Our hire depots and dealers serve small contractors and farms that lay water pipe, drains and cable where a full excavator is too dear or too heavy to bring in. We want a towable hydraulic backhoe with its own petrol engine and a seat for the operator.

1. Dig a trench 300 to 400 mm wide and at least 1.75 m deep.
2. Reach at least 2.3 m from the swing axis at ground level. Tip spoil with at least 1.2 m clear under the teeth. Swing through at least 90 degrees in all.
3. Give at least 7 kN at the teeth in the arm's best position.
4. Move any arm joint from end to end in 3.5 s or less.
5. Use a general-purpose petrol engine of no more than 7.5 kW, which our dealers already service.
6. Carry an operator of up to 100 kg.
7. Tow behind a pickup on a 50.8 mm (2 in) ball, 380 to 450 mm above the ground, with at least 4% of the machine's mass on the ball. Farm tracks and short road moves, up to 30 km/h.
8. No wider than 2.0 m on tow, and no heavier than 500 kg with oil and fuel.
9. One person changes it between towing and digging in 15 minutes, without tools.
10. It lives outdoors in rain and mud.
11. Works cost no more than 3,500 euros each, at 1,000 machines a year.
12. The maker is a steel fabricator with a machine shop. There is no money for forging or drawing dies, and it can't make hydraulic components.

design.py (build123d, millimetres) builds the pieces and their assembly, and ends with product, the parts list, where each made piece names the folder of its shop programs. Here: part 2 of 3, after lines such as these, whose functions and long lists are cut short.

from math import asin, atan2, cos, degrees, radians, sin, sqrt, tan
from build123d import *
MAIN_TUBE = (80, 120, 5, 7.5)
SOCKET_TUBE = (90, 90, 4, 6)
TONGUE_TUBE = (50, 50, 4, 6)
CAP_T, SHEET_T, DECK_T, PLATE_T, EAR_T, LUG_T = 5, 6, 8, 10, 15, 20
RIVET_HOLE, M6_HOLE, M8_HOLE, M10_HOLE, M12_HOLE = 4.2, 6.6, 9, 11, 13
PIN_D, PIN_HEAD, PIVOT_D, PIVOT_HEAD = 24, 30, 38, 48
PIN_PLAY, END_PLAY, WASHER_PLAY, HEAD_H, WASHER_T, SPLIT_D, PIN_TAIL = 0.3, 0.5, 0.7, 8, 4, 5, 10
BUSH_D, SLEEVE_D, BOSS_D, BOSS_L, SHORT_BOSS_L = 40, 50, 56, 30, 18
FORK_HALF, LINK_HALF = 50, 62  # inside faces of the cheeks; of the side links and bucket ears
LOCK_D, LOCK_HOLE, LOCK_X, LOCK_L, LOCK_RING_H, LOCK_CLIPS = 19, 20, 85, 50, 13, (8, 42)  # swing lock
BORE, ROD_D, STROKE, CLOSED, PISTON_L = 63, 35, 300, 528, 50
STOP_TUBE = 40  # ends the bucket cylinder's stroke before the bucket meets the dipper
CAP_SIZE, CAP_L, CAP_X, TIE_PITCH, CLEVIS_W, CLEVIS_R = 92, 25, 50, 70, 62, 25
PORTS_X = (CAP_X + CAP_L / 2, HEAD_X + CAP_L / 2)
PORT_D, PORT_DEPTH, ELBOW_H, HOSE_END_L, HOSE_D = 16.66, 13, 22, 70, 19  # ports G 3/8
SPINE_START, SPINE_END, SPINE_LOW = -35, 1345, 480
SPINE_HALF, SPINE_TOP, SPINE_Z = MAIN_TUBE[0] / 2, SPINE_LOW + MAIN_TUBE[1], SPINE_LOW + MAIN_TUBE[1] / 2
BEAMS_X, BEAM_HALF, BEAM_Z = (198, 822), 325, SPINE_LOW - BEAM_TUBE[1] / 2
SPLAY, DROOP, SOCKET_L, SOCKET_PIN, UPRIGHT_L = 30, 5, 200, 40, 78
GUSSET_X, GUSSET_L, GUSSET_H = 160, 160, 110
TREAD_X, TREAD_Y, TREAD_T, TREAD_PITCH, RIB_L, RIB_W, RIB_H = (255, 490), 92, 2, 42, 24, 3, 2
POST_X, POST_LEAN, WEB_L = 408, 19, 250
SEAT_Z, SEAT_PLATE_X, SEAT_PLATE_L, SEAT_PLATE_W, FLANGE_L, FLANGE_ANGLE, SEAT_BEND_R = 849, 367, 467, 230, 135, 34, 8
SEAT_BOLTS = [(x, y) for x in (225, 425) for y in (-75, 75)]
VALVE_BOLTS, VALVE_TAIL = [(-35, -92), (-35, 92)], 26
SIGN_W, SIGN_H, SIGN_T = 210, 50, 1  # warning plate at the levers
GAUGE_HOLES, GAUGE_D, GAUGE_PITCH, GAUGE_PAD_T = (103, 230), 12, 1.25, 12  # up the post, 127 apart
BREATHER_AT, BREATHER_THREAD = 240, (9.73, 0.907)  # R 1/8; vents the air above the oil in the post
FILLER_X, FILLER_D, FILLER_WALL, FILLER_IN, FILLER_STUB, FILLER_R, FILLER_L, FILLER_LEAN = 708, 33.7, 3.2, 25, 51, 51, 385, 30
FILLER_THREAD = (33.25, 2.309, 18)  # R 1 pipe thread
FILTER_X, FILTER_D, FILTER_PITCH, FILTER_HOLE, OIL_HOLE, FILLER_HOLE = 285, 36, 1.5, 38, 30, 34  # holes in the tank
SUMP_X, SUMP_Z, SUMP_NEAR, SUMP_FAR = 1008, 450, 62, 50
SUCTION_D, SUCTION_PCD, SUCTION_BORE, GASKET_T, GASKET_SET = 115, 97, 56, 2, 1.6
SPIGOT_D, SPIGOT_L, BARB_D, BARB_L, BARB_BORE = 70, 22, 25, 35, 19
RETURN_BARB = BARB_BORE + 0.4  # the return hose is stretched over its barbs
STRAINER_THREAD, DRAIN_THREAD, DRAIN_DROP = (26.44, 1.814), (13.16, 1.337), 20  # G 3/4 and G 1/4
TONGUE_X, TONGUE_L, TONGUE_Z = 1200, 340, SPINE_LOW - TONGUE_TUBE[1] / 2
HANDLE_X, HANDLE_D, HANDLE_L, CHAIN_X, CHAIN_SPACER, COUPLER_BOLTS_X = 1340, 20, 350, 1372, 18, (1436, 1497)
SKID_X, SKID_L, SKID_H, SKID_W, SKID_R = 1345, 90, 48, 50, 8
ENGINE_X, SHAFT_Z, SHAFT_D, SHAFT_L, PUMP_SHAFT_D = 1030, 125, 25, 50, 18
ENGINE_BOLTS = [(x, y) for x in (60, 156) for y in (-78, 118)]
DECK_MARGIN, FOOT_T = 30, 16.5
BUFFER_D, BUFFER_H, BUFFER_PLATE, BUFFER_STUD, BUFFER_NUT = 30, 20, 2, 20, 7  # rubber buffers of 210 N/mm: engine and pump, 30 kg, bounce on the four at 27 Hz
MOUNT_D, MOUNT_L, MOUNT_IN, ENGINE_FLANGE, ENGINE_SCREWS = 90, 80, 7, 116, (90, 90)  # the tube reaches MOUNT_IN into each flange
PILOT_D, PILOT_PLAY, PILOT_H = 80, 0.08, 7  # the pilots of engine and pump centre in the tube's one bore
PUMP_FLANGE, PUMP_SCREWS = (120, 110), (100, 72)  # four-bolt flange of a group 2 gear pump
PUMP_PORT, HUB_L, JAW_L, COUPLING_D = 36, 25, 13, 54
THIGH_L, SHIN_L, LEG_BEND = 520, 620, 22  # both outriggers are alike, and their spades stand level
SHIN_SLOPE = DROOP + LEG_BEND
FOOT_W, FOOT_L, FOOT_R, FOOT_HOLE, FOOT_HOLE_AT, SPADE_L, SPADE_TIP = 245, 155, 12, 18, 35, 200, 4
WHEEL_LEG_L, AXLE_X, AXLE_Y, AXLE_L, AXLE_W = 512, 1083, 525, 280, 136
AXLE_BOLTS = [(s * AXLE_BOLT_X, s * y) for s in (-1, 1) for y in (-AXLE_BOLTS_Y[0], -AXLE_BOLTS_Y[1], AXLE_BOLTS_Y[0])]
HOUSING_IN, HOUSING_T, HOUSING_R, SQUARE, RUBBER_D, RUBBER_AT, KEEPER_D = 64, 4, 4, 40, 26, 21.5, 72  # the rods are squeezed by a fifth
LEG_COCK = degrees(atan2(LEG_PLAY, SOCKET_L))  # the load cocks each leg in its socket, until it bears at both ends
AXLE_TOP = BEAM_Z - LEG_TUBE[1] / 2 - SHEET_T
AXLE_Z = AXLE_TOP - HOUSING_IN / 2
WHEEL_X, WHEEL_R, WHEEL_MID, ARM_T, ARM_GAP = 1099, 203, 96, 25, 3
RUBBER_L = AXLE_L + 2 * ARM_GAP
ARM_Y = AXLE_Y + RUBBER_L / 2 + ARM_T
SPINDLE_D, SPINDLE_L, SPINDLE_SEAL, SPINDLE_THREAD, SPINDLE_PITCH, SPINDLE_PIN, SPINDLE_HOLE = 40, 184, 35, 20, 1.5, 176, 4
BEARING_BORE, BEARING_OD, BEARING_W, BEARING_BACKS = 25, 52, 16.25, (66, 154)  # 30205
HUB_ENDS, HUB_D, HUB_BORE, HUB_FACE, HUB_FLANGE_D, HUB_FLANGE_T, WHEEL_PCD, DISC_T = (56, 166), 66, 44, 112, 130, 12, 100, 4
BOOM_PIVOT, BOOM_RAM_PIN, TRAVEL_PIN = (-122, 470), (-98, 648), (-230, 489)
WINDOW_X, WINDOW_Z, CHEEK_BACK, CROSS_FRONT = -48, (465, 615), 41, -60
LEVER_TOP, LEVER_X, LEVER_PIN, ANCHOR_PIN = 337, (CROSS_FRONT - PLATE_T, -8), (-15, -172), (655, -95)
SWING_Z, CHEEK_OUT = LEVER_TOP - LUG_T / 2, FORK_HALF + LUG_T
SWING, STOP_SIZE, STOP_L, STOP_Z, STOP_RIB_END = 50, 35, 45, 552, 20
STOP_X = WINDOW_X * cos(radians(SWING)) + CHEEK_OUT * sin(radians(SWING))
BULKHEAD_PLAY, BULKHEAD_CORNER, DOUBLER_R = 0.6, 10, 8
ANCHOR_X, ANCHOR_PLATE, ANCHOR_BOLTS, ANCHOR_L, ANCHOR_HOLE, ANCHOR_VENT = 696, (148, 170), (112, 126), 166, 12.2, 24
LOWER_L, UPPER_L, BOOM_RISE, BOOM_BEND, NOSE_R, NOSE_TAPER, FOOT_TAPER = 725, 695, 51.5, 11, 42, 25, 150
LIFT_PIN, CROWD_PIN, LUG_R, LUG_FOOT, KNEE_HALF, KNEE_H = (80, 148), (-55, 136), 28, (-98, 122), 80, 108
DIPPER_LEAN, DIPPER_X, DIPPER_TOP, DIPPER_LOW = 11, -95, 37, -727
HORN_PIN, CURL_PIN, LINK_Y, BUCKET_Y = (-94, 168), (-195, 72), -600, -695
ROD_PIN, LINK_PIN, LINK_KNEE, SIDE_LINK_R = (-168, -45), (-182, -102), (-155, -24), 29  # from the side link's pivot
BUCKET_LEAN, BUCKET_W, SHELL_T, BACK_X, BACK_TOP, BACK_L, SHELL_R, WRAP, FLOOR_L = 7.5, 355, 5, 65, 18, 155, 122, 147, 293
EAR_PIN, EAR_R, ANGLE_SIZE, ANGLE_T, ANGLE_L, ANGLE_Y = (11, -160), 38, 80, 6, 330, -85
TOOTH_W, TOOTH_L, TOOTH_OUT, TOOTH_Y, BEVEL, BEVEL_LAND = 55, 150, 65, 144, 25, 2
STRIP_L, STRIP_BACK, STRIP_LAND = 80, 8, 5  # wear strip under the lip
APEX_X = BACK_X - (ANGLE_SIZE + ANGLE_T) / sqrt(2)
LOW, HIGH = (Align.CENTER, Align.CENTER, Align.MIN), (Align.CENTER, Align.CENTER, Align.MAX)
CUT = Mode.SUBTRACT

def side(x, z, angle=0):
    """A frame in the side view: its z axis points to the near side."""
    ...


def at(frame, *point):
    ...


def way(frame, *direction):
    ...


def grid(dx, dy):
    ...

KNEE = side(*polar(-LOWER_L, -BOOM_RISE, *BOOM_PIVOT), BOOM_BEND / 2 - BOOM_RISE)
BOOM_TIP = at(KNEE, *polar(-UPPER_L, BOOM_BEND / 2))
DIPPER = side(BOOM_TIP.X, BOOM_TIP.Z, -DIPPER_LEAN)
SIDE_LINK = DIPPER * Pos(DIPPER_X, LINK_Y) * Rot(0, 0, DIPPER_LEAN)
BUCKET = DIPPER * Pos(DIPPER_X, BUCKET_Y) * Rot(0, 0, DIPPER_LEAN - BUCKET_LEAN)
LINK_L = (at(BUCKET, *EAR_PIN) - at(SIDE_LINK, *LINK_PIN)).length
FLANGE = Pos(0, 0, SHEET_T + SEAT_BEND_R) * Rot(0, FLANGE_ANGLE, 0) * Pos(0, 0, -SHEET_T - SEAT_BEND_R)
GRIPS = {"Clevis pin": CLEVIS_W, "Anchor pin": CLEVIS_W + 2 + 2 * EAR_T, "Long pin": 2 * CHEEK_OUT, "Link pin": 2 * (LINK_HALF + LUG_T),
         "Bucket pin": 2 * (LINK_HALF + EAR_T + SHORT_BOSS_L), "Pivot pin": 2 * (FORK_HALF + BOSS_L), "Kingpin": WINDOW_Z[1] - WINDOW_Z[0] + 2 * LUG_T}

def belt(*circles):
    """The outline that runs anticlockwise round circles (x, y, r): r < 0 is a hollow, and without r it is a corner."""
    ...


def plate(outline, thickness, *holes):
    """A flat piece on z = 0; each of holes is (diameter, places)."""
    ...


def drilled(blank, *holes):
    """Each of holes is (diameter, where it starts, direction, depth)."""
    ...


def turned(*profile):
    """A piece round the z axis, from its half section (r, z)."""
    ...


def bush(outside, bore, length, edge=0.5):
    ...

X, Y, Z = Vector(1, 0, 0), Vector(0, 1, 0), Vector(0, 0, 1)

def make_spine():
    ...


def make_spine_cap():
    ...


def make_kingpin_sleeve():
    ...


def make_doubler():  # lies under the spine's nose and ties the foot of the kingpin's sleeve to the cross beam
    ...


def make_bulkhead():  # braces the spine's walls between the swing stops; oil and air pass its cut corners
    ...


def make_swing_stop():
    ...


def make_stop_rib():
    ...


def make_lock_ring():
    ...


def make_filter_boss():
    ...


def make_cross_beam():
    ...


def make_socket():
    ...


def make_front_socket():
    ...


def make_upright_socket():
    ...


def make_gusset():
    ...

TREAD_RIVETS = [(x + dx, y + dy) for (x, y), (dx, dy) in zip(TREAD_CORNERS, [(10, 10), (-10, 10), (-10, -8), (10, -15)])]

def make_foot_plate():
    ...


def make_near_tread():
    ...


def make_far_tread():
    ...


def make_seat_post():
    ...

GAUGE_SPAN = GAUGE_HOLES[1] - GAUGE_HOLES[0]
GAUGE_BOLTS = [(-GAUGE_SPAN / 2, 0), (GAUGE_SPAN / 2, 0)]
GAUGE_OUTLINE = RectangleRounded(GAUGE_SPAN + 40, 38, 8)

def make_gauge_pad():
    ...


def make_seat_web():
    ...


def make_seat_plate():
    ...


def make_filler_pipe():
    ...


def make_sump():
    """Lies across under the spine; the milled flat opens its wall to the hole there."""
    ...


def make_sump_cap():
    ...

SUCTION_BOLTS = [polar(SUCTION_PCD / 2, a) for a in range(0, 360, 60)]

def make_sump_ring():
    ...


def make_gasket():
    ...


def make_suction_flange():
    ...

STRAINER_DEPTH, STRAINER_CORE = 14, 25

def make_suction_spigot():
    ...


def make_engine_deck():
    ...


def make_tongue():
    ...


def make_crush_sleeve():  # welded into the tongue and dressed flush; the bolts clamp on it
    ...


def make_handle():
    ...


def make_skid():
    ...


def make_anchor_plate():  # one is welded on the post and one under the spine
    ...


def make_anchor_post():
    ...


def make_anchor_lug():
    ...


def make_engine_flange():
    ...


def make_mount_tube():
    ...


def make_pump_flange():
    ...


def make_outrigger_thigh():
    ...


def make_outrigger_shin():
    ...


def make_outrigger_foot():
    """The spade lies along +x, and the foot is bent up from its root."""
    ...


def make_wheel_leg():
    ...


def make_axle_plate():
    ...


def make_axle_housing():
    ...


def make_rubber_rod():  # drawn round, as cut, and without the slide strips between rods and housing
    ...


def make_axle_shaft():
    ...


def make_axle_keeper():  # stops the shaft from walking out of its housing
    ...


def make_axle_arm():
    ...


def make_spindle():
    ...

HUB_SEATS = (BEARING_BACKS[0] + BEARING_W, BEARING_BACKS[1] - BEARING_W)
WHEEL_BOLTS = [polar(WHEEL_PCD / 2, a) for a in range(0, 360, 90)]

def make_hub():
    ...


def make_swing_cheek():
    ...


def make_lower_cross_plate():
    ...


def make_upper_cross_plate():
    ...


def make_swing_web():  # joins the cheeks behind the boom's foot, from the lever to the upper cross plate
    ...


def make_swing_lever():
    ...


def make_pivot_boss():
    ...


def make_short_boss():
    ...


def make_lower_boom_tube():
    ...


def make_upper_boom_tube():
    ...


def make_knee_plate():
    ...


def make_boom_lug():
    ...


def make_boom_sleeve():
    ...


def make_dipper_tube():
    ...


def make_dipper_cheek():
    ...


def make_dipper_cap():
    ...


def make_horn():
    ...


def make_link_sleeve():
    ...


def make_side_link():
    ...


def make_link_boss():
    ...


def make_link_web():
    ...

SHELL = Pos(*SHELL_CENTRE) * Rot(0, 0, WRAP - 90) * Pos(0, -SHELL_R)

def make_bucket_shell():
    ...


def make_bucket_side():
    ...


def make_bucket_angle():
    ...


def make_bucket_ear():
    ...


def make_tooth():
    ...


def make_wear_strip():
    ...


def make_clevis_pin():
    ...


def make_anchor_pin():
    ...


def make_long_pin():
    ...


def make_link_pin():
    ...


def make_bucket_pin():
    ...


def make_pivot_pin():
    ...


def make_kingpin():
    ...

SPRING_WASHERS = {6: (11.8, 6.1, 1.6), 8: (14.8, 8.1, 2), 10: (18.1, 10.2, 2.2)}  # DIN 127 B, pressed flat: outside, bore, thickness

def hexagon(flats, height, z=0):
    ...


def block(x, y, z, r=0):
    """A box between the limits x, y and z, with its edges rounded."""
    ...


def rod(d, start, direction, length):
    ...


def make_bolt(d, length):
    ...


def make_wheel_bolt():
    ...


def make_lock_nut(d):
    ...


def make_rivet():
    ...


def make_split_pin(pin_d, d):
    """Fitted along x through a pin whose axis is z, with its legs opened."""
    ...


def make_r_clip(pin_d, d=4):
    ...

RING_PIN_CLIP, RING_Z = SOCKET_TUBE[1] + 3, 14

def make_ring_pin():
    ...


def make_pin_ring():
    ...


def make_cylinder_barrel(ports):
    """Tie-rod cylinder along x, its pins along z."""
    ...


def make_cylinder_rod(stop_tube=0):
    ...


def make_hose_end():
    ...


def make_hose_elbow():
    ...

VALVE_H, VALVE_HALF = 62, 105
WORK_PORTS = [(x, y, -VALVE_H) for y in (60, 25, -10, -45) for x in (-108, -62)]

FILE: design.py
VALVE_IN, VALVE_OUT, LEVER_BALLS = (-108, VALVE_HALF, -30), (-35, -84, -VALVE_H), [(-152, y, -36) for y in (-59, 59)]
OUTLET_DROP, OUTLET_BEND, OUTLET_TURN, OUTLET_NECK = 20, 60, 75, 9  # the outlet's angled hose tail is turned toward the return filter
OUTLET = Pos(VALVE_OUT) * Pos(0, 0, -OUTLET_DROP) * Rot(0, 0, OUTLET_TURN) * Rot(0, 180 - OUTLET_BEND, 0)


def make_valve():
    """Four open-centre spools with a relief valve set to 160 bar; it hangs under the seat plate's flange."""
    tail = FLANGE.inverse()
    with BuildPart() as valve:
        add(block((-130, -12), (-VALVE_HALF, VALVE_HALF), (-VALVE_H, 0), 5))
        add(tail * block((-25, VALVE_TAIL + 14), (-16, 16), (-22, -2)))
        add(rod(26, at(tail, VALVE_TAIL, 0, 0), way(tail, 0, 0, -1), 22))
        for _, y, _ in WORK_PORTS[::2]:  # spring caps, spool ends and their eyes
            add([rod(28, (-14, y, -42), X, 24), rod(16, (-128, y, -16), -X, 12), block((-152, -138), (y - 5, y + 5), (-22, -8), 2)])
        for ball in LEVER_BALLS:
            add(block((ball[0] - 6, -125), (ball[1] - 20, ball[1] + 20), (-56, -16), 4))
        add([Plane((-85, -VALVE_HALF, -28), z_dir=-Y) * part for part in (hexagon(27, 10), rod(18, (0, 0, 0), Z, 22))])  # relief valve
        add([rod(32, VALVE_OUT, -Z, 10), rod(RETURN_BARB, VALVE_OUT, -Z, OUTLET_DROP), OUTLET * rod(RETURN_BARB, (0, 0, 0), Z, OUTLET_NECK + BARB_L - 3)])
        with Locations(OUTLET):
            Sphere(11)
            Sphere(8, mode=CUT)
        with Locations(*LEVER_BALLS):
            Sphere(12.1, mode=CUT)
    return drilled(valve.part, *[(PORT_D, p, Z, PORT_DEPTH) for p in WORK_PORTS], (PORT_D, VALVE_IN, -Y, PORT_DEPTH),
                   (14, VALVE_OUT, -Z, OUTLET_DROP), (14, OUTLET.position, way(OUTLET, 0, 0, 1), OUTLET_NECK + BARB_L),
                   *[(10, (*p, 0), -Z, 18) for p in VALVE_BOLTS], (10, at(tail, VALVE_TAIL, 0, 0), way(tail, 0, 0, -1), 18))


def make_valve_lever():
    """Upright, about its ball; it works two spools through a cross joint."""
    knob = (-48, 0, 250)
    with BuildPart() as lever:
        with BuildLine() as path:
            FilletPolyline((0, 0, 0), (-58, 0, 39), knob, radius=18)
        with BuildSketch(Plane((0, 0, 0), z_dir=(-58, 0, 39))):
            Circle(6)
        sweep(path=path.line)
        Sphere(12)
        add(Pos(knob) * turned((0, -22), (8, -22), (10, -4), (12, 10), (22, 14), (25, 19), (25, 28), (21, 34), (10, 37), (0, 37)))
    return lever.part


def make_warning_plate():  # tells the operator to lift the arm before a full swing; two of the valve's bolts hold it
    return plate(RectangleRounded(SIGN_H, SIGN_W, 5), SIGN_T, (M10_HOLE, [(0, y) for _, y in VALVE_BOLTS]))


FILTER_H = 38


def make_return_filter():
    with BuildPart() as part:
        add([rod(FILTER_D - 4, (0, 0, 0), -Z, 85), rod(FILTER_D, (0, 0, 0), -Z, EAR_T - 1), rod(BOSS_D, (0, 0, 0), Z, FILTER_H - 16), hexagon(46, 16, FILTER_H - 16), rod(RETURN_BARB, (0, 0, 0), Z, FILTER_H + BARB_L)])
        Hole(7)
    return part.part


def make_strainer():
    with BuildPart() as part:
        add([rod(STRAINER_THREAD[0], (0, 0, 0), Z, STRAINER_DEPTH - 4), hexagon(36, 12, -12), rod(48, (0, 0, -12), -Z, 85)])
    return drilled(part.part, (BARB_BORE, (0, 0, -90), Z, 110), *[(12, (-30, 0, z), X, 60) for z in (-30, -55, -80)])


def make_drain_plug():
    with BuildPart() as plug:
        add([hexagon(19, 8), rod(DRAIN_THREAD[0], (0, 0, 0), -Z, PLATE_T)])
    return plug.part


def make_breather():
    with BuildPart() as breather:
        add([hexagon(14, 6), rod(12, (0, 0, 0), Z, 14), rod(BREATHER_THREAD[0], (0, 0, 0), -Z, 6)])
        Hole(2)
    return breather.part


def make_filler_cap():
    with BuildPart() as cap:
        add(hexagon(41, 22, -14))
    return drilled(cap.part, (FILLER_THREAD[0], (0, 0, 0), -Z, 14), (2, (0, 0, 0), Z, 8))  # with a breather hole


GAUGE_T = 16


def make_sight_gauge():
    with BuildPart() as gauge:
        add(plate(GAUGE_OUTLINE, GAUGE_T))
        chamfer(gauge.edges().group_by(Axis.Z)[-1], 4)
        with Locations(*GAUGE_BOLTS):
            Hole(GAUGE_D / 2 + 0.1)
        with BuildSketch(Plane.XY.offset(GAUGE_T)):
            SlotOverall(GAUGE_SPAN - 34, 16)
        extrude(amount=-3, mode=CUT)
    return drilled(gauge.part, (6, (*GAUGE_BOLTS[0], GAUGE_T / 2), X, GAUGE_SPAN))


def make_gauge_bolt():
    return drilled(make_bolt(GAUGE_D, 30), (5, (0, 0, -30), Z, 25), (4, (-10, 0, -GAUGE_T / 2), X, 20))


def make_hose(bore, start, leaves, via, end, arrives):
    """Low-pressure hose, pushed over a barb at each end."""
    a, b = start + leaves * BARB_L, end - arrives * BARB_L
    with BuildPart() as hose:
        with BuildLine() as path:
            Line(start, a)
            Spline(a, *via, b, tangents=(leaves, arrives))
            Line(b, end)
        with BuildSketch(Plane(start, z_dir=leaves)):
            Circle(bore / 2 + 5)
            Circle(bore / 2, mode=CUT)
        sweep(path=path.line)
    return hose.part


def make_hose_clamp(bore):
    with BuildPart() as clamp:
        add([rod(bore + 11, (0, 0, 0), Z, 12), rod(7, (bore / 2 + 8.6, -8, 6), Y, 16)])
        Hole(bore / 2 + 4.4)
    return clamp.part


def make_seat():  # its four springs are left out
    with BuildPart() as seat:
        with BuildSketch(Plane.XZ):
            Polygon((0, 0), (286, 0), (366, 226), (334, 234), (262, 36), (0, 36), align=None)
        extrude(amount=146, both=True)
        fillet(seat.edges(), 4)
    return drilled(seat.part, *[(8, (SEAT_PLATE_X + x - SEAT_X, y, 0), Z, 18) for x, y in SEAT_BOLTS])


SEAT_X = 554
BARREL = Pos(0, 0, SHAFT_Z) * Rot(61, 0, 0)  # the engine's cylinder leans to the near side


def make_engine():
    with BuildPart() as engine:
        add([block((0, 190), (-60, 100), (0, 242), 14), block((0, 26), (-88, 118), (22, 244), 10), block((40, 230), (-30, 150), (232, 312))])
        add(Plane((1, 0, SHAFT_Z), z_dir=-X) * bush(PILOT_D - PILOT_PLAY, SHAFT_D + 10, PILOT_H + 1, 1))
        for y in (ENGINE_BOLTS[0][1], ENGINE_BOLTS[1][1]):
            add(block((36, 180), (y - 24, y + 24), (0, FOOT_T)))
        add([BARREL * block((38, 140), (-46, 46), (0, 222), 12), *[BARREL * block((20, 158), (-68, 68), (z, z + 4)) for z in range(70, 165, 11)]])
        add([rod(34, (12, -150, 182), Z, 95), rod(34, (0, -150, 197), X, 60), rod(40, (130, -150, 207), X, 127)])  # exhaust and intake
        add([rod(270, (190, 0, SHAFT_Z), X, 60), rod(140, (250, 0, SHAFT_Z), X, 45), block((262, 284), (65, 125), (SHAFT_Z + 10, SHAFT_Z + 30), 6)])  # fan cover, recoil starter
    return drilled(engine.part, (SHAFT_D + 0.1, (0, 0, SHAFT_Z), X, 40), *[(M8_HOLE, (*p, 0), Z, FOOT_T) for p in ENGINE_BOLTS], *[(8, (0, y, SHAFT_Z + z), X, 20) for y, z in grid(*ENGINE_SCREWS)])


def make_buffer_stud():
    with BuildPart() as stud:
        add([rod(BUFFER_D - 0.6, (0, 0, 0), Z, BUFFER_PLATE), rod(8, (0, 0, 0), -Z, BUFFER_STUD)])
    return stud.part


def make_buffer_nut():
    with BuildPart() as nut:
        add([rod(BUFFER_D - 0.6, (0, 0, BUFFER_H), -Z, BUFFER_PLATE), rod(12.5, (0, 0, BUFFER_H), -Z, BUFFER_NUT + 1)])
    return drilled(nut.part, (8, (0, 0, BUFFER_H), -Z, BUFFER_NUT))


def make_buffer_rubber():
    with BuildPart() as rubber:
        add(rod(BUFFER_D, (0, 0, BUFFER_PLATE), Z, BUFFER_H - 2 * BUFFER_PLATE))
    return drilled(rubber.part, (12.5, (0, 0, BUFFER_H), -Z, BUFFER_NUT + 1))


def make_fuel_tank():
    cap = (38, -6)
    with BuildPart() as tank:
        with BuildSketch() as plan:
            Rectangle(288, 268)
            chamfer(plan.vertices(), 42)
            fillet(plan.vertices(), 18)
        extrude(amount=110)
        fillet(tank.edges().group_by(Axis.Z)[-1], 16)
        with BuildSketch():  # seam
            offset(plan.sketch, 7)
        extrude(amount=4)
        with BuildSketch(Plane.XY.offset(110)):  # dish round the cap
            add(belt((*cap, 84), (cap[0] + 150, cap[1], 84)))
        extrude(amount=-8, taper=55, mode=CUT)
        with BuildSketch(Plane.XY.offset(102)):
            with Locations(cap):
                RegularPolygon(51, 10)
        extrude(amount=28)
        fillet(tank.edges().group_by(Axis.Z)[-1], 5)
        add(rod(50, (-78, 63, 110), Z, 3))  # fuel gauge
    return tank.part


def make_silencer():
    screws = [(-4, y, 115) for y in (-29, 41)]
    with BuildPart() as silencer:
        add(block((-75, 75), (-91, 91), (0, 115)))
        fillet(silencer.edges().filter_by(lambda e: e.center().Z > 0), 14)
        add(rod(50, (-10, -91, 54), -Y, 3))
        add([*[rod(36, p, -Z, 4) for p in screws], rod(40, (-10, -94, 54), Y, 30)], mode=CUT)
        add([Pos(p) * hexagon(13, 5, -4) for p in screws])
    return silencer.part


def make_air_cleaner():
    with BuildPart() as cleaner:
        add(block((-66, 66), (-80, 80), (160, 270)))
        fillet(cleaner.edges().filter_by(lambda e: e.center().Z > 160), 20)
        with BuildSketch():
            RectangleRounded(112, 140, 18)
        extrude(amount=160)
        add([block((-34, 36), (-72, -66), (z, z + 5)) for z in range(100, 155, 10)], mode=CUT)  # louvres
        add([rod(14, (0, 0, 270), Z, 10), block((-18, 18), (-2, 2), (275, 290), 1.5)])  # wing nut
    return cleaner.part


KEY_L = 22

def make_key(w, h):
    return plate(belt(((w - KEY_L) / 2, 0, w / 2), ((KEY_L - w) / 2, 0, w / 2)), h)


def make_shaft(d, length, inside, key):
    """Along z, its end at z = 0; the keyway faces +y."""
    with BuildPart() as shaft:
        Cylinder(d / 2, length + inside, align=HIGH)
        add(key_place(d, key) * make_key(*key), mode=CUT)
    return shaft.part


def key_place(d, key):
    return Pos(0, d / 2 + 3 - key[1], -HUB_L / 2) * Rot(-90, 0, 0) * Rot(0, 0, 90)


def jaws(angles):
    """Sectors of 30 degrees, between the coupling's hubs."""
    with BuildPart() as part:
        with BuildSketch(*[Plane.XZ.rotated((0, 0, a - 15)) for a in angles]):
            Polygon((10, 0), (COUPLING_D / 2, 0), (COUPLING_D / 2, JAW_L), (10, JAW_L), align=None)
        revolve(axis=Axis.Z, revolution_arc=30)
    return part.part


def make_coupling_hub(d, key):
    with BuildPart() as hub:
        add([Pos(0, 0, -HUB_L) * bush(COUPLING_D, d, HUB_L, 0), jaws((90, 210, 330))])
        add(block((-key[0] / 2, key[0] / 2), (0, d / 2 + 3), (-HUB_L, 0)), mode=CUT)
    return drilled(hub.part, (6, (0, 0, -HUB_L / 2), Y, COUPLING_D))


def make_spider():
    with BuildPart() as spider:
        add([jaws(range(0, 360, 60)), rod(20, (0, 0, 0), Z, JAW_L)])
    return spider.part


def make_pump():
    """Gear pump, 6 cm3 a turn; its face lies on z = 0, the barb points to -y."""
    flange = plate(RectangleRounded(PUMP_FLANGE[0], 90, 9), PLATE_T, (M8_HOLE, grid(*PUMP_SCREWS)))
    with BuildPart() as pump:
        add([flange, block((-42, 42), (-32, 32), (0, 88), 9)])
        add([rod(PILOT_D - PILOT_PLAY, (0, 0, 0), -Z, PILOT_H), rod(36, (0, 0, PUMP_PORT), -Y, 42), rod(BARB_D, (0, 0, PUMP_PORT), -Y, 42 + BARB_L)])
    return drilled(pump.part, (PUMP_SHAFT_D + 0.1, (0, 0, -PILOT_H), Z, 27), (BARB_BORE, (0, -10, PUMP_PORT), -Y, 90), (PORT_D, (0, 32, PUMP_PORT), -Y, PORT_DEPTH))


COUPLER_X, COUPLER_T, BALL_X = 1415, 3, 178

def make_coupler():  # its latch and ball clamp move, and are drawn shut as one piece
    """Pressed channel with the socket for a 2 in (50.8 mm) ball."""
    half, out = TONGUE_TUBE[0] / 2, TONGUE_TUBE[0] / 2 + COUPLER_T
    with BuildPart() as coupler:
        with BuildSketch(Plane.XY.offset(-38)):
            add(belt((0, -out), (BALL_X - 50, -out), (BALL_X, 0, 36), (BALL_X - 50, out), (0, out)))
        extrude(amount=38 + out)
        fillet(coupler.edges().group_by(Axis.Z)[-1].filter_by(lambda e: e.center().X > 1), 8)
        add(Pos(0, 0, -38) * plate(belt((0, -out - 9), (BALL_X, 0, 47), (0, out + 9)), COUPLER_T))  # rim
        add([block((112, 142), (-9, 9), (out, out + 18)), block((40, 142), (-12, 12), (out + 16, out + 22), 2)])  # latch
        add([block((0, BALL_X - 45), (-half, half), (-38, half)), rod(51, (BALL_X, 0, -4), -Z, 40), Pos(BALL_X, 0, -4) * Solid.make_sphere(25.5)], mode=CUT)
    return drilled(coupler.part, *[(M12_HOLE, (x - COUPLER_X, -40, 0), Y, 80) for x in COUPLER_BOLTS_X], (9, (138, -40, -12), Y, 80))


CHAIN_D, CHAIN_PITCH = 5, 30


def make_chain():  # limp, and drawn as one piece
    """Hangs from its first link, which lies in the xz plane, and ends in a hook."""
    with BuildPart() as link:
        with BuildLine(Plane.XZ) as loop:
            FilletPolyline((-9, 9), (-9, -CHAIN_PITCH + 5), (9, -CHAIN_PITCH + 5), (9, 9), radius=8.5, close=True)
        with BuildSketch(Plane((9, 0, -8))):
            Circle(CHAIN_D / 2)
        sweep(path=loop.line)
    top = -8 * CHAIN_PITCH + 7
    with BuildPart() as chain:
        add([Pos(0, 0, -k * CHAIN_PITCH) * Rot(0, 0, 90 * k) * link.part for k in range(9)])
        with BuildLine(Plane.XZ) as hook:
            FilletPolyline((0, top - 30), (-10, top - 85), (20, top - 85), (30, top - 42), radius=11)
        with BuildSketch(Plane((0, 0, top - 30), z_dir=(10, 0, 55))):
            Circle(4)
        sweep(path=hook.line)
    return chain.part


def make_tyre():
    with BuildPart() as tyre:
        with BuildSketch(Plane.XZ):
            add(belt((104, -72), (152, -42, 41), (WHEEL_R - 24, -36, 22), (WHEEL_R - 300, 0, 300), (WHEEL_R - 24, 36, 22), (152, 42, 41), (104, 72)))
        revolve(axis=Axis.Z)
    return tyre.part


def make_rim():
    disc = HUB_FACE - WHEEL_MID
    rim = turned((HUB_D / 2 + 0.2, disc), (96, disc), (96, -66), (100, -78), (110, -78), (104, -72), (104, 72), (110, 78), (100, 78), (96, 66), (92, disc + 14), (80, disc + DISC_T), (HUB_D / 2 + 0.2, disc + DISC_T))
    with BuildPart() as part:
        add(rim)
        with Locations(*[(*p, disc + DISC_T) for p in WHEEL_BOLTS]):
            CounterSinkHole(M12_HOLE / 2, 7.73, DISC_T, 60)
    return part.part


def make_bearing_cup():
    return turned((20, 0), (BEARING_OD / 2, 0), (BEARING_OD / 2, 13), (23.25, 13))


def make_bearing_cone():
    return turned((BEARING_BORE / 2, 1.25), (20.25, 1.25), (23.2, 13), (18, BEARING_W), (BEARING_BORE / 2, BEARING_W))


def make_hub_seal():
    return turned((SPINDLE_SEAL / 2, 5), (19, 0), (BEARING_OD / 2, 0), (BEARING_OD / 2, 7), (23, 7), (23, 2), (20.5, 2), (20, 7))


def make_slotted_nut():
    with BuildPart() as nut:
        add([hexagon(30, 16), rod(28, (0, 0, 0), Z, 22)])
        Hole(SPINDLE_THREAD / 2)
        add([Rot(0, 0, a) * block((-20, 20), (-2.25, 2.25), (16, 22)) for a in (0, 60, 120)], mode=CUT)
    return nut.part


def make_hub_cap():  # its skirt is ribbed to 52.2 and is drawn smooth, as pressed in
    r = BEARING_OD / 2 + 0.04
    return turned((r - 1.2, -7), (r, -7), (r, 0), (r + 3, 0), (r + 3, 2), (r - 2, 4), (r - 2, 30), (r - 5, 34), (0, 34), (0, 32.8), (r - 5.5, 32.8), (r - 3.2, 29.5), (r - 3.2, 3), (r - 1.2, 0))


if __name__ == "__main__":
    NEAR_FAR = (-1, 1)
    UPSIDE = Rot(180, 0, 0)
    SIDE = side(0, 0)

    def sides(frame, inside, thickness):
        """Two like plates or bushes, one each side of the middle."""
        return [frame * Pos(0, 0, inside), frame * Pos(0, 0, -inside - thickness)]

    def between(a, b, pin_axis=Y):
        return Plane(a, x_dir=b - a, z_dir=pin_axis).location

    def leg_place(x, hand, outward, droop):
        heading = hand * (90 - outward * (90 - SPLAY))
        return Pos(x, hand * BEAM_HALF, BEAM_Z) * Rot(0, 0, heading) * Rot(0, droop, 0) * Pos(-SOCKET_L / 2, hand * outward * SOCKET_TUBE[0] / 2)

    # Frame
    SPINE = Pos(0, 0, SPINE_Z)
    LEGS = [leg_place(x, hand, outward, droop) for x, outward, droop in zip(BEAMS_X, (-1, 1), (DROOP, 0)) for hand in NEAR_FAR]
    SOCKETS = [f * Pos(SOCKET_L / 2, 0) * Rot(0, LEG_COCK, 0) * Pos(-SOCKET_L / 2, 0) for f in LEGS]
    POST = Pos(POST_X, 0, SPINE_TOP) * Rot(0, POST_LEAN - 90, 0)
    SEAT_PLATE = Pos(SEAT_PLATE_X, 0, SEAT_Z)
    VALVE = SEAT_PLATE * FLANGE
    FILLER = SPINE * Pos(FILLER_X, FILLER_IN - SPINE_HALF) * Rot(0, FILLER_LEAN, 0) * Rot(0, 0, -90) * Rot(90, 0, 0)
    SUMP = side(SUMP_X, SUMP_Z)
    SUCTION = SUMP * Pos(0, 0, SUMP_NEAR + PLATE_T + GASKET_SET)
    SPIGOT = SUCTION * Pos(0, 0, DECK_T)
    DECK = Pos(ENGINE_X, 0, SPINE_TOP)
    BUFFERS = [DECK * Pos(*p, DECK_T) for p in ENGINE_BOLTS]
    ENGINE = DECK * Pos(0, 0, DECK_T + BUFFER_H)
    CRANK = Plane(at(ENGINE, 0, 0, SHAFT_Z), x_dir=-Z, z_dir=-X).location
    CRANK_END = CRANK * Pos(0, 0, SHAFT_L)
    PUMP = CRANK * Pos(0, 0, MOUNT_L + 2 * DECK_T) * Rot(0, 0, 180)
    PUMP_END = CRANK_END * Pos(0, 0, JAW_L) * Rot(0, 180, 0) * Rot(0, 0, 180)
    ENGINE_KEY, PUMP_KEY = (8, 7), (6, 6)
    TONGUE = side(0, TONGUE_Z)
    ANCHOR = Pos(ANCHOR_X, 0, SPINE_LOW - 2 * LUG_T)
    FLOOR_TOP = SPINE_LOW + SHEET_T
    GAUGE = POST * Pos(sum(GAUGE_HOLES) / 2, -SPINE_HALF - GAUGE_PAD_T) * Rot(90, 0, 0)
    FILTER = Pos(FILTER_X, 0, SPINE_TOP + EAR_T)

    # Legs
    SHINS = [f * Pos(THIGH_L, 0) * Rot(0, LEG_BEND, 0) for f in LEGS[:2]]
    SHIN_ENDS = [f * Pos(SHIN_L, 0) * Rot(0, -SHIN_SLOPE, 0) for f in SHINS]
    AXLES = [Pos(AXLE_X, hand * AXLE_Y, AXLE_TOP) for hand in NEAR_FAR]
    AXLE_PLATES = [AXLES[0] * Pos(0, 0, SHEET_T) * UPSIDE, AXLES[1]]
    AXLE_SCREWS = [Pos(at(f, *p).X, at(f, *p).Y, AXLE_TOP) for f in AXLE_PLATES for p in AXLE_BOLTS]
    WHEELS = [Pos(WHEEL_X, hand * ARM_Y, WHEEL_R) * Rot(-90 * hand, 0, 0) for hand in NEAR_FAR]
    BEARINGS = [w * f for w in WHEELS for f in (Pos(0, 0, HUB_SEATS[0]) * UPSIDE, Pos(0, 0, HUB_SEATS[1]))]
    RING_PINS = [f * Pos(SOCKET_PIN, 0, SOCKET_TUBE[1] / 2) * Rot(0, 0, turn * SPLAY) for f, turn in zip(SOCKETS, (-1, 1, 1, -1))]

    # Arm
    BOOM_FOOT = side(*BOOM_PIVOT, 180 - BOOM_RISE)
    BOOM_HEAD = side(BOOM_TIP.X, BOOM_TIP.Z, BOOM_BEND - BOOM_RISE)
    LINK = between(at(SIDE_LINK, *LINK_PIN), at(BUCKET, *EAR_PIN), -Y)
    FLOOR = BUCKET * SHELL
    RAM_ENDS = {"swing": (Vector(*ANCHOR_PIN, SWING_Z), Vector(*LEVER_PIN, SWING_Z), Z), "boom": (at(SIDE, *BOOM_RAM_PIN), at(KNEE, *LIFT_PIN), Y),
                "dipper": (at(KNEE, *CROWD_PIN), at(DIPPER, *HORN_PIN), Y), "bucket": (at(DIPPER, *CURL_PIN), at(SIDE_LINK, *ROD_PIN), Y)}
    RAMS = {name: between(*ends) for name, ends in RAM_ENDS.items()}
    OUT = {name: (b - a).length - CLOSED for name, (a, b, _) in RAM_ENDS.items()}
    PORT_TURNS = {"swing": Rot(-90, 0, 0), "boom": Rot(-90, 0, 0) * Rot(0, 0, 180), "dipper": Rot(-90, 0, 0) * Rot(0, 0, 180), "bucket": Rot(0, 0, 180)}
    ELBOWS = [RAMS[name] * Pos(x, 0) * turn * Pos(0, 0, CAP_SIZE / 2) for name, turn in PORT_TURNS.items() for x in PORTS_X]
    ELBOWS[2] *= Rot(0, 0, -90)  # faces the near side, so that its hose has room to bend
    FEED_ELBOWS = [VALVE * Pos(VALVE_IN) * Rot(-90, 0, 0), PUMP * Pos(0, 32, PUMP_PORT) * Rot(-90, 0, 0) * Rot(0, 0, -90)]
    PIN_MIDDLES = {"Clevis pin": [Pos(*LEVER_PIN, SWING_Z) * Rot(0, 0, 90), KNEE * Pos(*LIFT_PIN), KNEE * Pos(*CROWD_PIN), DIPPER * Pos(*HORN_PIN), DIPPER * Pos(*CURL_PIN)],
                   "Anchor pin": [Pos(*ANCHOR_PIN, SWING_Z) * UPSIDE], "Long pin": [side(*BOOM_RAM_PIN), side(*TRAVEL_PIN)],
                   "Link pin": [SIDE_LINK * Pos(*p) for p in ((0, 0), ROD_PIN, LINK_PIN)], "Bucket pin": [BUCKET, BUCKET * Pos(*EAR_PIN)],
                   "Pivot pin": [side(*BOOM_PIVOT), DIPPER], "Kingpin": [Pos(0, 0, sum(WINDOW_Z) / 2) * Rot(0, 0, 90)]}
    PINS = {f"{name}-{k + 1}": f * Pos(0, 0, GRIPS[name] / 2) for name, places in PIN_MIDDLES.items() for k, f in enumerate(places)}
    TAILS = {copy: f * Pos(0, 0, -GRIPS[copy[:-2]]) for copy, f in PINS.items()}
    BIG = ["Pivot pin-1", "Pivot pin-2", "Kingpin-1"]
    SMALL = [copy for copy in PINS if copy not in BIG + ["Long pin-2"]]
    LOCK = Pos(LOCK_X, 0, SPINE_TOP) * Rot(0, 0, -90)

    # Suction and return hoses: where each starts and ends on its barbs
    SUCTION_ENDS = [SPIGOT * Pos(0, 0, SPIGOT_L + 3), PUMP * Pos(0, -45, PUMP_PORT) * Rot(90, 0, 0)]
    RETURN_ENDS = [VALVE * OUTLET * Pos(0, 0, OUTLET_NECK), FILTER * Pos(0, 0, FILTER_H + 3)]

    def hose(bore, ends, *via):
        return make_hose(bore, ends[0].position, way(ends[0], 0, 0, 1), via, ends[1].position, -way(ends[1], 0, 0, 1))

    def pins(name, piece):
        return [f * piece for copy, f in PINS.items() if copy.startswith(name)]

    def copies(places, piece):
        return [f * piece for f in places]

    m8_washer, m10_washer, m12_washer = bush(16, 8.4, 1.6, 0), bush(20, 10.5, 2, 0), bush(24, 13, 2.5, 0)
    TONGUE_HALF = TONGUE_TUBE[0] / 2
    CHAIN_Y = TONGUE_HALF + CHAIN_SPACER + CHAIN_D / 2
    M8_NUTS = [DECK * Pos(*p) * UPSIDE for p in ENGINE_BOLTS]
    M10_NUTS = [f * Pos(0, 0, SHEET_T) for f in AXLE_SCREWS]
    M12_NUTS = [TONGUE * Pos(x, 0, -y) * UPSIDE for x, y in [*[(x, TONGUE_HALF + COUPLER_T) for x in COUPLER_BOLTS_X], (CHAIN_X, CHAIN_Y + CHAIN_D / 2)]]
    M12_NUTS += [ANCHOR * Pos(*p) * UPSIDE for p in grid(*ANCHOR_BOLTS)]
    BOLT_SEATS = {6: [SPIGOT * Pos(*p) for p in SUCTION_BOLTS],  # these bolts go into tapped holes, over spring washers
                  8: [*[CRANK * Pos(*p, DECK_T) for p in grid(*ENGINE_SCREWS)], *[PUMP * Pos(*p, PLATE_T) for p in grid(*PUMP_SCREWS)], *[SEAT_PLATE * Pos(*p) * UPSIDE for p in SEAT_BOLTS],
                      *[ENGINE * Pos(*p, FOOT_T) for p in ENGINE_BOLTS]],
                  10: [SEAT_PLATE * Pos(VALVE_TAIL, 0, SHEET_T), *[VALVE * Pos(*p, SHEET_T + SIGN_T) for p in VALVE_BOLTS]]}
    BOLT_HEADS = {d: [f * Pos(0, 0, SPRING_WASHERS[d][2]) for f in seats] for d, seats in BOLT_SEATS.items()}

    assembly = Compound(children=[
        SPINE * make_spine(),  # Spine-1
        *copies([*[SPINE * Pos(x, 0) * Rot(0, 90, 0) for x in (SPINE_START - CAP_T, SPINE_END)], ANCHOR * Pos(0, 0, -ANCHOR_L - CAP_T)], make_spine_cap()),  # Spine cap
        Pos(0, 0, WINDOW_Z[0] + END_PLAY) * make_kingpin_sleeve(),  # Kingpin sleeve-1
        Pos(0, 0, SPINE_LOW - PLATE_T) * make_doubler(),  # Doubler-1
        SPINE * Pos(STOP_X + (STOP_SIZE - PLATE_T) / 2, 0, -BULKHEAD_PLAY / 2) * Rot(0, 90, 0) * make_bulkhead(),  # Bulkhead-1
        *copies(sides(side(STOP_X + STOP_SIZE / 2, STOP_Z), SPINE_HALF, STOP_L), make_swing_stop()),  # Swing stop
        *copies([Pos(STOP_X + STOP_SIZE, 0, STOP_Z) * f * Pos(0, SPINE_HALF, -EAR_T / 2) for f in (UPSIDE, Pos())], make_stop_rib()),  # Stop rib
        FILTER * Pos(0, 0, -EAR_T) * make_filter_boss(),  # Filter boss-1
        LOCK * make_lock_ring(),  # Lock ring-1
        *copies([Pos(x, 0, BEAM_Z) * Rot(0, 0, turn) for x, turn in zip(BEAMS_X, (90, -90))], make_cross_beam()),  # Cross beam
        *copies(SOCKETS[:2], make_front_socket()),  # Front socket
        *copies(SOCKETS[2:], make_socket()),  # Socket

        *copies([f * Pos(SOCKET_L - SOCKET_TUBE[0] / 2 - 4, 0, SOCKET_TUBE[1] / 2) * Rot(0, -90, 0) * Rot(90, 0, 0) for f in SOCKETS[:2]], make_upright_socket()),  # Upright socket
        *copies([Pos(GUSSET_X - hand * SHEET_T / 2, hand * SPINE_HALF, SPINE_LOW) * Rot(0, 0, 90 * hand) * Rot(90, 0, 0) for hand in NEAR_FAR], make_gusset()),  # Gusset
        *copies([Pos(0, 0, FLOOR_TOP) * UPSIDE, Pos(0, 0, SPINE_LOW)], make_foot_plate()),  # Foot plate
        Pos(0, 0, FLOOR_TOP) * make_near_tread(),  # Near tread-1
        Pos(0, 0, FLOOR_TOP) * make_far_tread(),  # Far tread-1
        *copies([Pos(x, hand * y, FLOOR_TOP + TREAD_T) for hand in NEAR_FAR for x, y in TREAD_RIVETS], make_rivet()),  # Rivet
        POST * make_seat_post(),  # Seat post-1
        GAUGE * Pos(0, 0, -GAUGE_PAD_T) * make_gauge_pad(),  # Gauge pad-1
        POST * Pos(BREATHER_AT, SPINE_HALF) * Rot(-90, 0, 0) * make_breather(),  # Breather-1
        side(POST_X + MAIN_TUBE[1] / 2 / cos(radians(POST_LEAN)), SPINE_TOP) * Pos(0, 0, -PLATE_T / 2) * make_seat_web(),  # Seat web-1
        SEAT_PLATE * make_seat_plate(),  # Seat plate-1
        FILLER * make_filler_pipe(),  # Filler pipe-1
        FILLER * Pos(FILLER_STUB + FILLER_R, FILLER_R + FILLER_L) * Rot(-90, 0, 0) * make_filler_cap(),  # Filler cap-1

        SUMP * Pos(0, 0, -SUMP_FAR) * make_sump(),  # Sump-1
        SUMP * Pos(0, 0, -SUMP_FAR - PLATE_T) * make_sump_cap(),  # Sump cap-1
        SUMP * Pos(0, -DRAIN_DROP, -SUMP_FAR - PLATE_T) * UPSIDE * make_drain_plug(),  # Drain plug-1
        SUMP * Pos(0, 0, SUMP_NEAR) * make_sump_ring(),  # Sump ring-1
        SUCTION * Pos(0, 0, -(GASKET_T + GASKET_SET) / 2) * make_gasket(),  # Gasket-1
        SUCTION * make_suction_flange(),  # Suction flange-1
        SPIGOT * make_suction_spigot(),  # Suction spigot-1
        SPIGOT * make_strainer(),  # Strainer-1
        *copies(BOLT_SEATS[6], bush(*SPRING_WASHERS[6], 0)),  # M6 spring washer
        *copies(BOLT_HEADS[6], make_bolt(6, 20)),  # Flange bolt
        DECK * make_engine_deck(),  # Engine deck-1
        Pos(TONGUE_X, 0, TONGUE_Z) * make_tongue(),  # Tongue-1
        *copies([TONGUE * Pos(x, 0, -TONGUE_HALF) for x in (CHAIN_X, *COUPLER_BOLTS_X)], make_crush_sleeve()),  # Crush sleeve
        TONGUE * Pos(HANDLE_X, 0) * make_handle(),  # Handle-1
        Pos(SKID_X, 0, TONGUE_Z - TONGUE_HALF - SKID_H) * make_skid(),  # Skid-1
        *copies([ANCHOR, ANCHOR * Pos(0, 0, LUG_T)], make_anchor_plate()),  # Anchor plate
        ANCHOR * Rot(0, 90, 0) * make_anchor_post(),  # Anchor post-1
        *copies(sides(Pos(*ANCHOR_PIN, SWING_Z), CLEVIS_W / 2 + 1, EAR_T), make_anchor_lug()),  # Anchor lug
        *copies([Pos(ANCHOR_X + x, y, FLOOR_TOP) for x, y in grid(*ANCHOR_BOLTS)], make_bolt(12, 65)),  # Anchor bolt
        *copies(BUFFERS, make_buffer_stud()),  # Buffer stud
        *copies(BUFFERS, make_buffer_rubber()),  # Buffer rubber
        *copies(BUFFERS, make_buffer_nut()),  # Buffer nut
        *copies(M8_NUTS, m8_washer),  # M8 washer
        *copies([f * Pos(0, 0, 1.6) for f in M8_NUTS], make_lock_nut(8)),  # M8 nut
        *copies(BOLT_HEADS[8][-4:], make_bolt(8, 25)),  # Engine bolt
        ENGINE * make_engine(),  # Engine-1
        ENGINE * Pos(142, 72, 312) * make_fuel_tank(),  # Fuel tank-1
        ENGINE * Pos(69, -160, 277) * make_silencer(),  # Silencer-1
        ENGINE * Pos(313, -143, 102) * make_air_cleaner(),  # Air cleaner-1
        CRANK_END * make_shaft(SHAFT_D, SHAFT_L, 39, ENGINE_KEY),  # Engine shaft-1
        CRANK_END * key_place(SHAFT_D, ENGINE_KEY) * make_key(*ENGINE_KEY),  # Engine key-1
        CRANK_END * make_coupling_hub(SHAFT_D, ENGINE_KEY),  # Engine hub-1
        CRANK_END * make_spider(),  # Spider-1
        PUMP_END * make_coupling_hub(PUMP_SHAFT_D, PUMP_KEY),  # Pump hub-1
        PUMP_END * key_place(PUMP_SHAFT_D, PUMP_KEY) * make_key(*PUMP_KEY),  # Pump key-1
        PUMP_END * make_shaft(PUMP_SHAFT_D, MOUNT_L + 2 * DECK_T - SHAFT_L - JAW_L, 19, PUMP_KEY),  # Pump shaft-1
        *copies([f * Pos(0, d / 2 + 3, -HUB_L / 2) * Rot(-90, 0, 0) * Pos(0, 0, 10) for f, d in ((CRANK_END, SHAFT_D), (PUMP_END, PUMP_SHAFT_D))], rod(6, (0, 0, 0), -Z, 10)),  # Set screw
        CRANK * make_engine_flange(),  # Engine flange-1
        CRANK * Pos(0, 0, DECK_T - MOUNT_IN) * make_mount_tube(),  # Mount tube-1
        PUMP * Pos(0, 0, -DECK_T) * make_pump_flange(),  # Pump flange-1
        PUMP * make_pump(),  # Pump-1
        *copies(BOLT_SEATS[8], bush(*SPRING_WASHERS[8], 0)),  # M8 spring washer
        *copies(BOLT_HEADS[8][:-4], make_bolt(8, 20)),  # M8 bolt
        Pos(SEAT_X, 0, SEAT_Z + SHEET_T) * make_seat(),  # Seat-1
        VALVE * make_valve(),  # Valve-1
        VALVE * Pos(VALVE_BOLTS[0][0], 0, SHEET_T) * make_warning_plate(),  # Warning plate-1
        *copies([Pos(at(VALVE, *p)) for p in LEVER_BALLS], make_valve_lever()),  # Valve lever
        *copies(BOLT_SEATS[10], bush(*SPRING_WASHERS[10], 0)),  # M10 spring washer
        *copies(BOLT_HEADS[10], make_bolt(10, 20)),  # Valve bolt
        *copies([VALVE * Pos(p) * UPSIDE for p in WORK_PORTS], make_hose_end()),  # Hose end
        *copies(ELBOWS[:3] + ELBOWS[4:] + FEED_ELBOWS, make_hose_elbow()),  # Hose elbow
        ELBOWS[3] * make_hose_elbow(),  # Throttle elbow-1
        FILTER * make_return_filter(),  # Return filter-1
        GAUGE * make_sight_gauge(),  # Sight gauge-1
        *copies([GAUGE * Pos(*p, GAUGE_T) for p in GAUGE_BOLTS], make_gauge_bolt()),  # Gauge bolt
        hose(BARB_D, SUCTION_ENDS, (948, -243, 630)),  # Suction hose-1
        hose(BARB_BORE, RETURN_ENDS),  # Return hose-1
        *copies([f * Pos(0, 0, 8) for f in SUCTION_ENDS], make_hose_clamp(BARB_D)),  # Suction clamp
        *copies([f * Pos(0, 0, 8) for f in RETURN_ENDS], make_hose_clamp(BARB_BORE)),  # Return clamp
        Pos(COUPLER_X, 0, TONGUE_Z) * make_coupler(),  # Coupler-1
        *copies([TONGUE * Pos(x, 0, TONGUE_HALF + COUPLER_T) for x in COUPLER_BOLTS_X], make_bolt(12, 80)),  # Coupler bolt
        *copies(sides(TONGUE * Pos(CHAIN_X, 0), TONGUE_HALF, CHAIN_SPACER), bush(24, 13, CHAIN_SPACER, 0)),  # Chain spacer
        *copies([Pos(CHAIN_X, hand * CHAIN_Y, TONGUE_Z) for hand in NEAR_FAR], make_chain()),  # Chain
        TONGUE * Pos(CHAIN_X, 0, CHAIN_Y + CHAIN_D / 2 + 2.5) * make_bolt(12, 120),  # Chain bolt-1
        *copies([*M12_NUTS, TONGUE * Pos(CHAIN_X, 0, CHAIN_Y + CHAIN_D / 2)], m12_washer),  # M12 washer
        *copies([f * Pos(0, 0, 2.5) for f in M12_NUTS], make_lock_nut(12)),  # M12 nut
        *copies(M10_NUTS, m10_washer),  # M10 washer
        *copies([f * Pos(0, 0, 2) for f in M10_NUTS], make_lock_nut(10)),  # M10 nut
        *copies(LEGS[:2], make_outrigger_thigh()),  # Outrigger thigh
        *copies(SHINS, make_outrigger_shin()),  # Outrigger shin
        *copies([f * Pos(0, 0, SPADE_L - f.position.Z) * Rot(0, 90, 0) for f in SHIN_ENDS], make_outrigger_foot()),  # Outrigger foot
        *copies([LEGS[2], LEGS[3] * UPSIDE], make_wheel_leg()),  # Wheel leg
        *copies(RING_PINS, make_ring_pin()),  # Ring pin
        *copies([f * Pos(0, 0, RING_Z) for f in RING_PINS], make_pin_ring()),  # Pin ring
        *copies([*[f * Pos(0, 0, -RING_PIN_CLIP) for f in RING_PINS], LOCK * Pos(0, 0, LOCK_CLIPS[1])], make_r_clip(LOCK_D)),  # R-clip
        LOCK * Pos(0, 0, LOCK_CLIPS[0]) * make_r_clip(PIN_HEAD),  # Lock clip-1
        *copies(AXLE_PLATES, make_axle_plate()),  # Axle plate
        *copies([f * Pos(0, 0, -HOUSING_IN - HOUSING_T) for f in AXLES], make_axle_housing()),  # Axle housing
        *copies([side(AXLE_X, AXLE_Z) * Pos(*p, -hand * AXLE_Y) for hand in NEAR_FAR for p in grid(2 * RUBBER_AT, 2 * RUBBER_AT)], make_rubber_rod()),  # Rubber rod
        *copies([Pos(AXLE_X, hand * ARM_Y, AXLE_Z) * Rot(-90 * hand, 0, 45) for hand in NEAR_FAR], make_axle_shaft()),  # Axle shaft
        *copies(sides(side(AXLE_X, AXLE_Z), ARM_Y - ARM_T, ARM_T), make_axle_arm()),  # Axle arm
        *copies(sides(side(AXLE_X, AXLE_Z), AXLE_Y - RUBBER_L / 2 - SHEET_T, SHEET_T), make_axle_keeper()),  # Axle keeper
        *copies([f * Pos(0, 0, -HOUSING_T) * UPSIDE for f in AXLE_SCREWS], make_bolt(10, 30)),  # Axle bolt
        *copies(WHEELS, make_spindle()),  # Spindle
        *copies(WHEELS, make_hub()),  # Hub
        *copies(BEARINGS, make_bearing_cup()),  # Bearing cup
        *copies(BEARINGS, make_bearing_cone()),  # Bearing cone
        *copies([f * Pos(0, 0, HUB_ENDS[0] + 1) for f in WHEELS], make_hub_seal()),  # Hub seal
        *copies([f * Pos(0, 0, BEARING_BACKS[1]) for f in WHEELS], bush(37, 21, 3, 0)),  # Spindle washer
        *copies([f * Pos(0, 0, BEARING_BACKS[1] + 3) for f in WHEELS], make_slotted_nut()),  # Slotted nut
        *copies([f * Pos(0, 0, SPINDLE_PIN) for f in WHEELS], make_split_pin(28, 3.7)),  # Spindle split pin
        *copies([f * Pos(0, 0, HUB_ENDS[1]) for f in WHEELS], make_hub_cap()),  # Hub cap
        *copies([f * Pos(0, 0, WHEEL_MID) for f in WHEELS], make_rim()),  # Rim
        *copies([f * Pos(0, 0, WHEEL_MID) for f in WHEELS], make_tyre()),  # Tyre
        *copies([f * Pos(*p, HUB_FACE + DISC_T) for f in WHEELS for p in WHEEL_BOLTS], make_wheel_bolt()),  # Wheel bolt
        *copies(sides(SIDE, FORK_HALF, LUG_T), make_swing_cheek()),  # Swing cheek
        Pos(0, 0, WINDOW_Z[0] - LUG_T) * make_lower_cross_plate(),  # Lower cross plate-1
        Pos(0, 0, WINDOW_Z[1]) * make_upper_cross_plate(),  # Upper cross plate-1
        Pos(CROSS_FRONT, 0, LEVER_TOP) * Rot(0, -90, 0) * make_swing_web(),  # Swing web-1

        Pos(0, 0, LEVER_TOP - LUG_T) * make_swing_lever(),  # Swing lever-1
        *copies([f for pivot in (side(*BOOM_PIVOT), DIPPER) for f in sides(pivot, FORK_HALF, BOSS_L)], make_pivot_boss()),  # Pivot boss
        *copies([*sides(side(*BOOM_RAM_PIN), FORK_HALF - SHORT_BOSS_L, SHORT_BOSS_L), *[f for p in ((0, 0), EAR_PIN) for f in sides(BUCKET * Pos(*p), LINK_HALF + EAR_T, SHORT_BOSS_L)]], make_short_boss()),  # Short boss
        BOOM_FOOT * Rot(90, 0, 0) * make_lower_boom_tube(),  # Lower boom tube-1
        BOOM_HEAD * Rot(-90, 0, 0) * make_upper_boom_tube(),  # Upper boom tube-1
        *copies(sides(KNEE, SPINE_HALF, SHEET_T), make_knee_plate()),  # Knee plate
        KNEE * Pos(0, 0, -LUG_T / 2) * make_boom_lug(),  # Boom lug-1
        *copies([f * Pos(0, 0, END_PLAY - FORK_HALF) for f in (BOOM_FOOT, BOOM_HEAD)], make_boom_sleeve()),  # Boom sleeve
        DIPPER * Pos(DIPPER_X, 0) * Rot(0, 0, 90) * Rot(90, 0, 0) * make_dipper_tube(),  # Dipper tube-1
        *copies(sides(DIPPER, FORK_HALF, EAR_T), make_dipper_cheek()),  # Dipper cheek
        DIPPER * Pos(DIPPER_X, DIPPER_TOP) * Rot(-90, 0, 0) * make_dipper_cap(),  # Dipper cap-1
        DIPPER * Pos(0, 0, -LUG_T / 2) * make_horn(),  # Horn-1
        *copies([f * Pos(0, 0, END_PLAY - LINK_HALF) for f in (SIDE_LINK, BUCKET, LINK, LINK * Pos(LINK_L, 0))], make_link_sleeve()),  # Link sleeve
        *copies(sides(SIDE_LINK, LINK_HALF, LUG_T), make_side_link()),  # Side link

        *copies(sides(SIDE_LINK * Pos(*ROD_PIN), CLEVIS_W / 2 + 1, LINK_HALF - CLEVIS_W / 2 - 1), make_link_boss()),  # Link boss
        LINK * Pos(0, 0, -ARM_T / 2) * make_link_web(),  # Link web-1
        FLOOR * Rot(-90, 0, 0) * make_bucket_shell(),  # Bucket shell-1
        *copies(sides(FLOOR, BUCKET_W / 2 - SHELL_T, SHELL_T), make_bucket_side()),  # Bucket side
        BUCKET * Pos(APEX_X, ANGLE_Y) * Rot(0, 0, -45) * make_bucket_angle(),  # Bucket angle-1
        *copies(sides(BUCKET, LINK_HALF, EAR_T), make_bucket_ear()),  # Bucket ear
        *copies([FLOOR * Pos(FLOOR_L + TOOTH_OUT, -PLATE_T, hand * TOOTH_Y) * Rot(-90, 0, 0) for hand in NEAR_FAR], make_tooth()),  # Tooth
        FLOOR * Pos(FLOOR_L - STRIP_BACK, 0) * Rot(90, 0, 0) * make_wear_strip(),  # Wear strip-1
        *copies([RAMS[name] for name in ("swing", "boom", "dipper")], make_cylinder_barrel(Y)),  # Cylinder barrel
        RAMS["bucket"] * make_cylinder_barrel(Z),  # Side-port barrel-1
        *copies([RAMS[name] * Pos(OUT[name], 0) for name in ("swing", "boom", "dipper")], make_cylinder_rod()),  # Cylinder rod
        RAMS["bucket"] * Pos(OUT["bucket"], 0) * make_cylinder_rod(STOP_TUBE),  # Stop-tube rod-1
        *pins("Clevis pin", make_clevis_pin()),  # Clevis pin
        *pins("Anchor pin", make_anchor_pin()),  # Anchor pin
        *pins("Long pin", make_long_pin()),  # Long pin
        *pins("Link pin", make_link_pin()),  # Link pin
        *pins("Bucket pin", make_bucket_pin()),  # Bucket pin
        *pins("Pivot pin", make_pivot_pin()),  # Pivot pin

        *pins("Kingpin", make_kingpin()),  # Kingpin
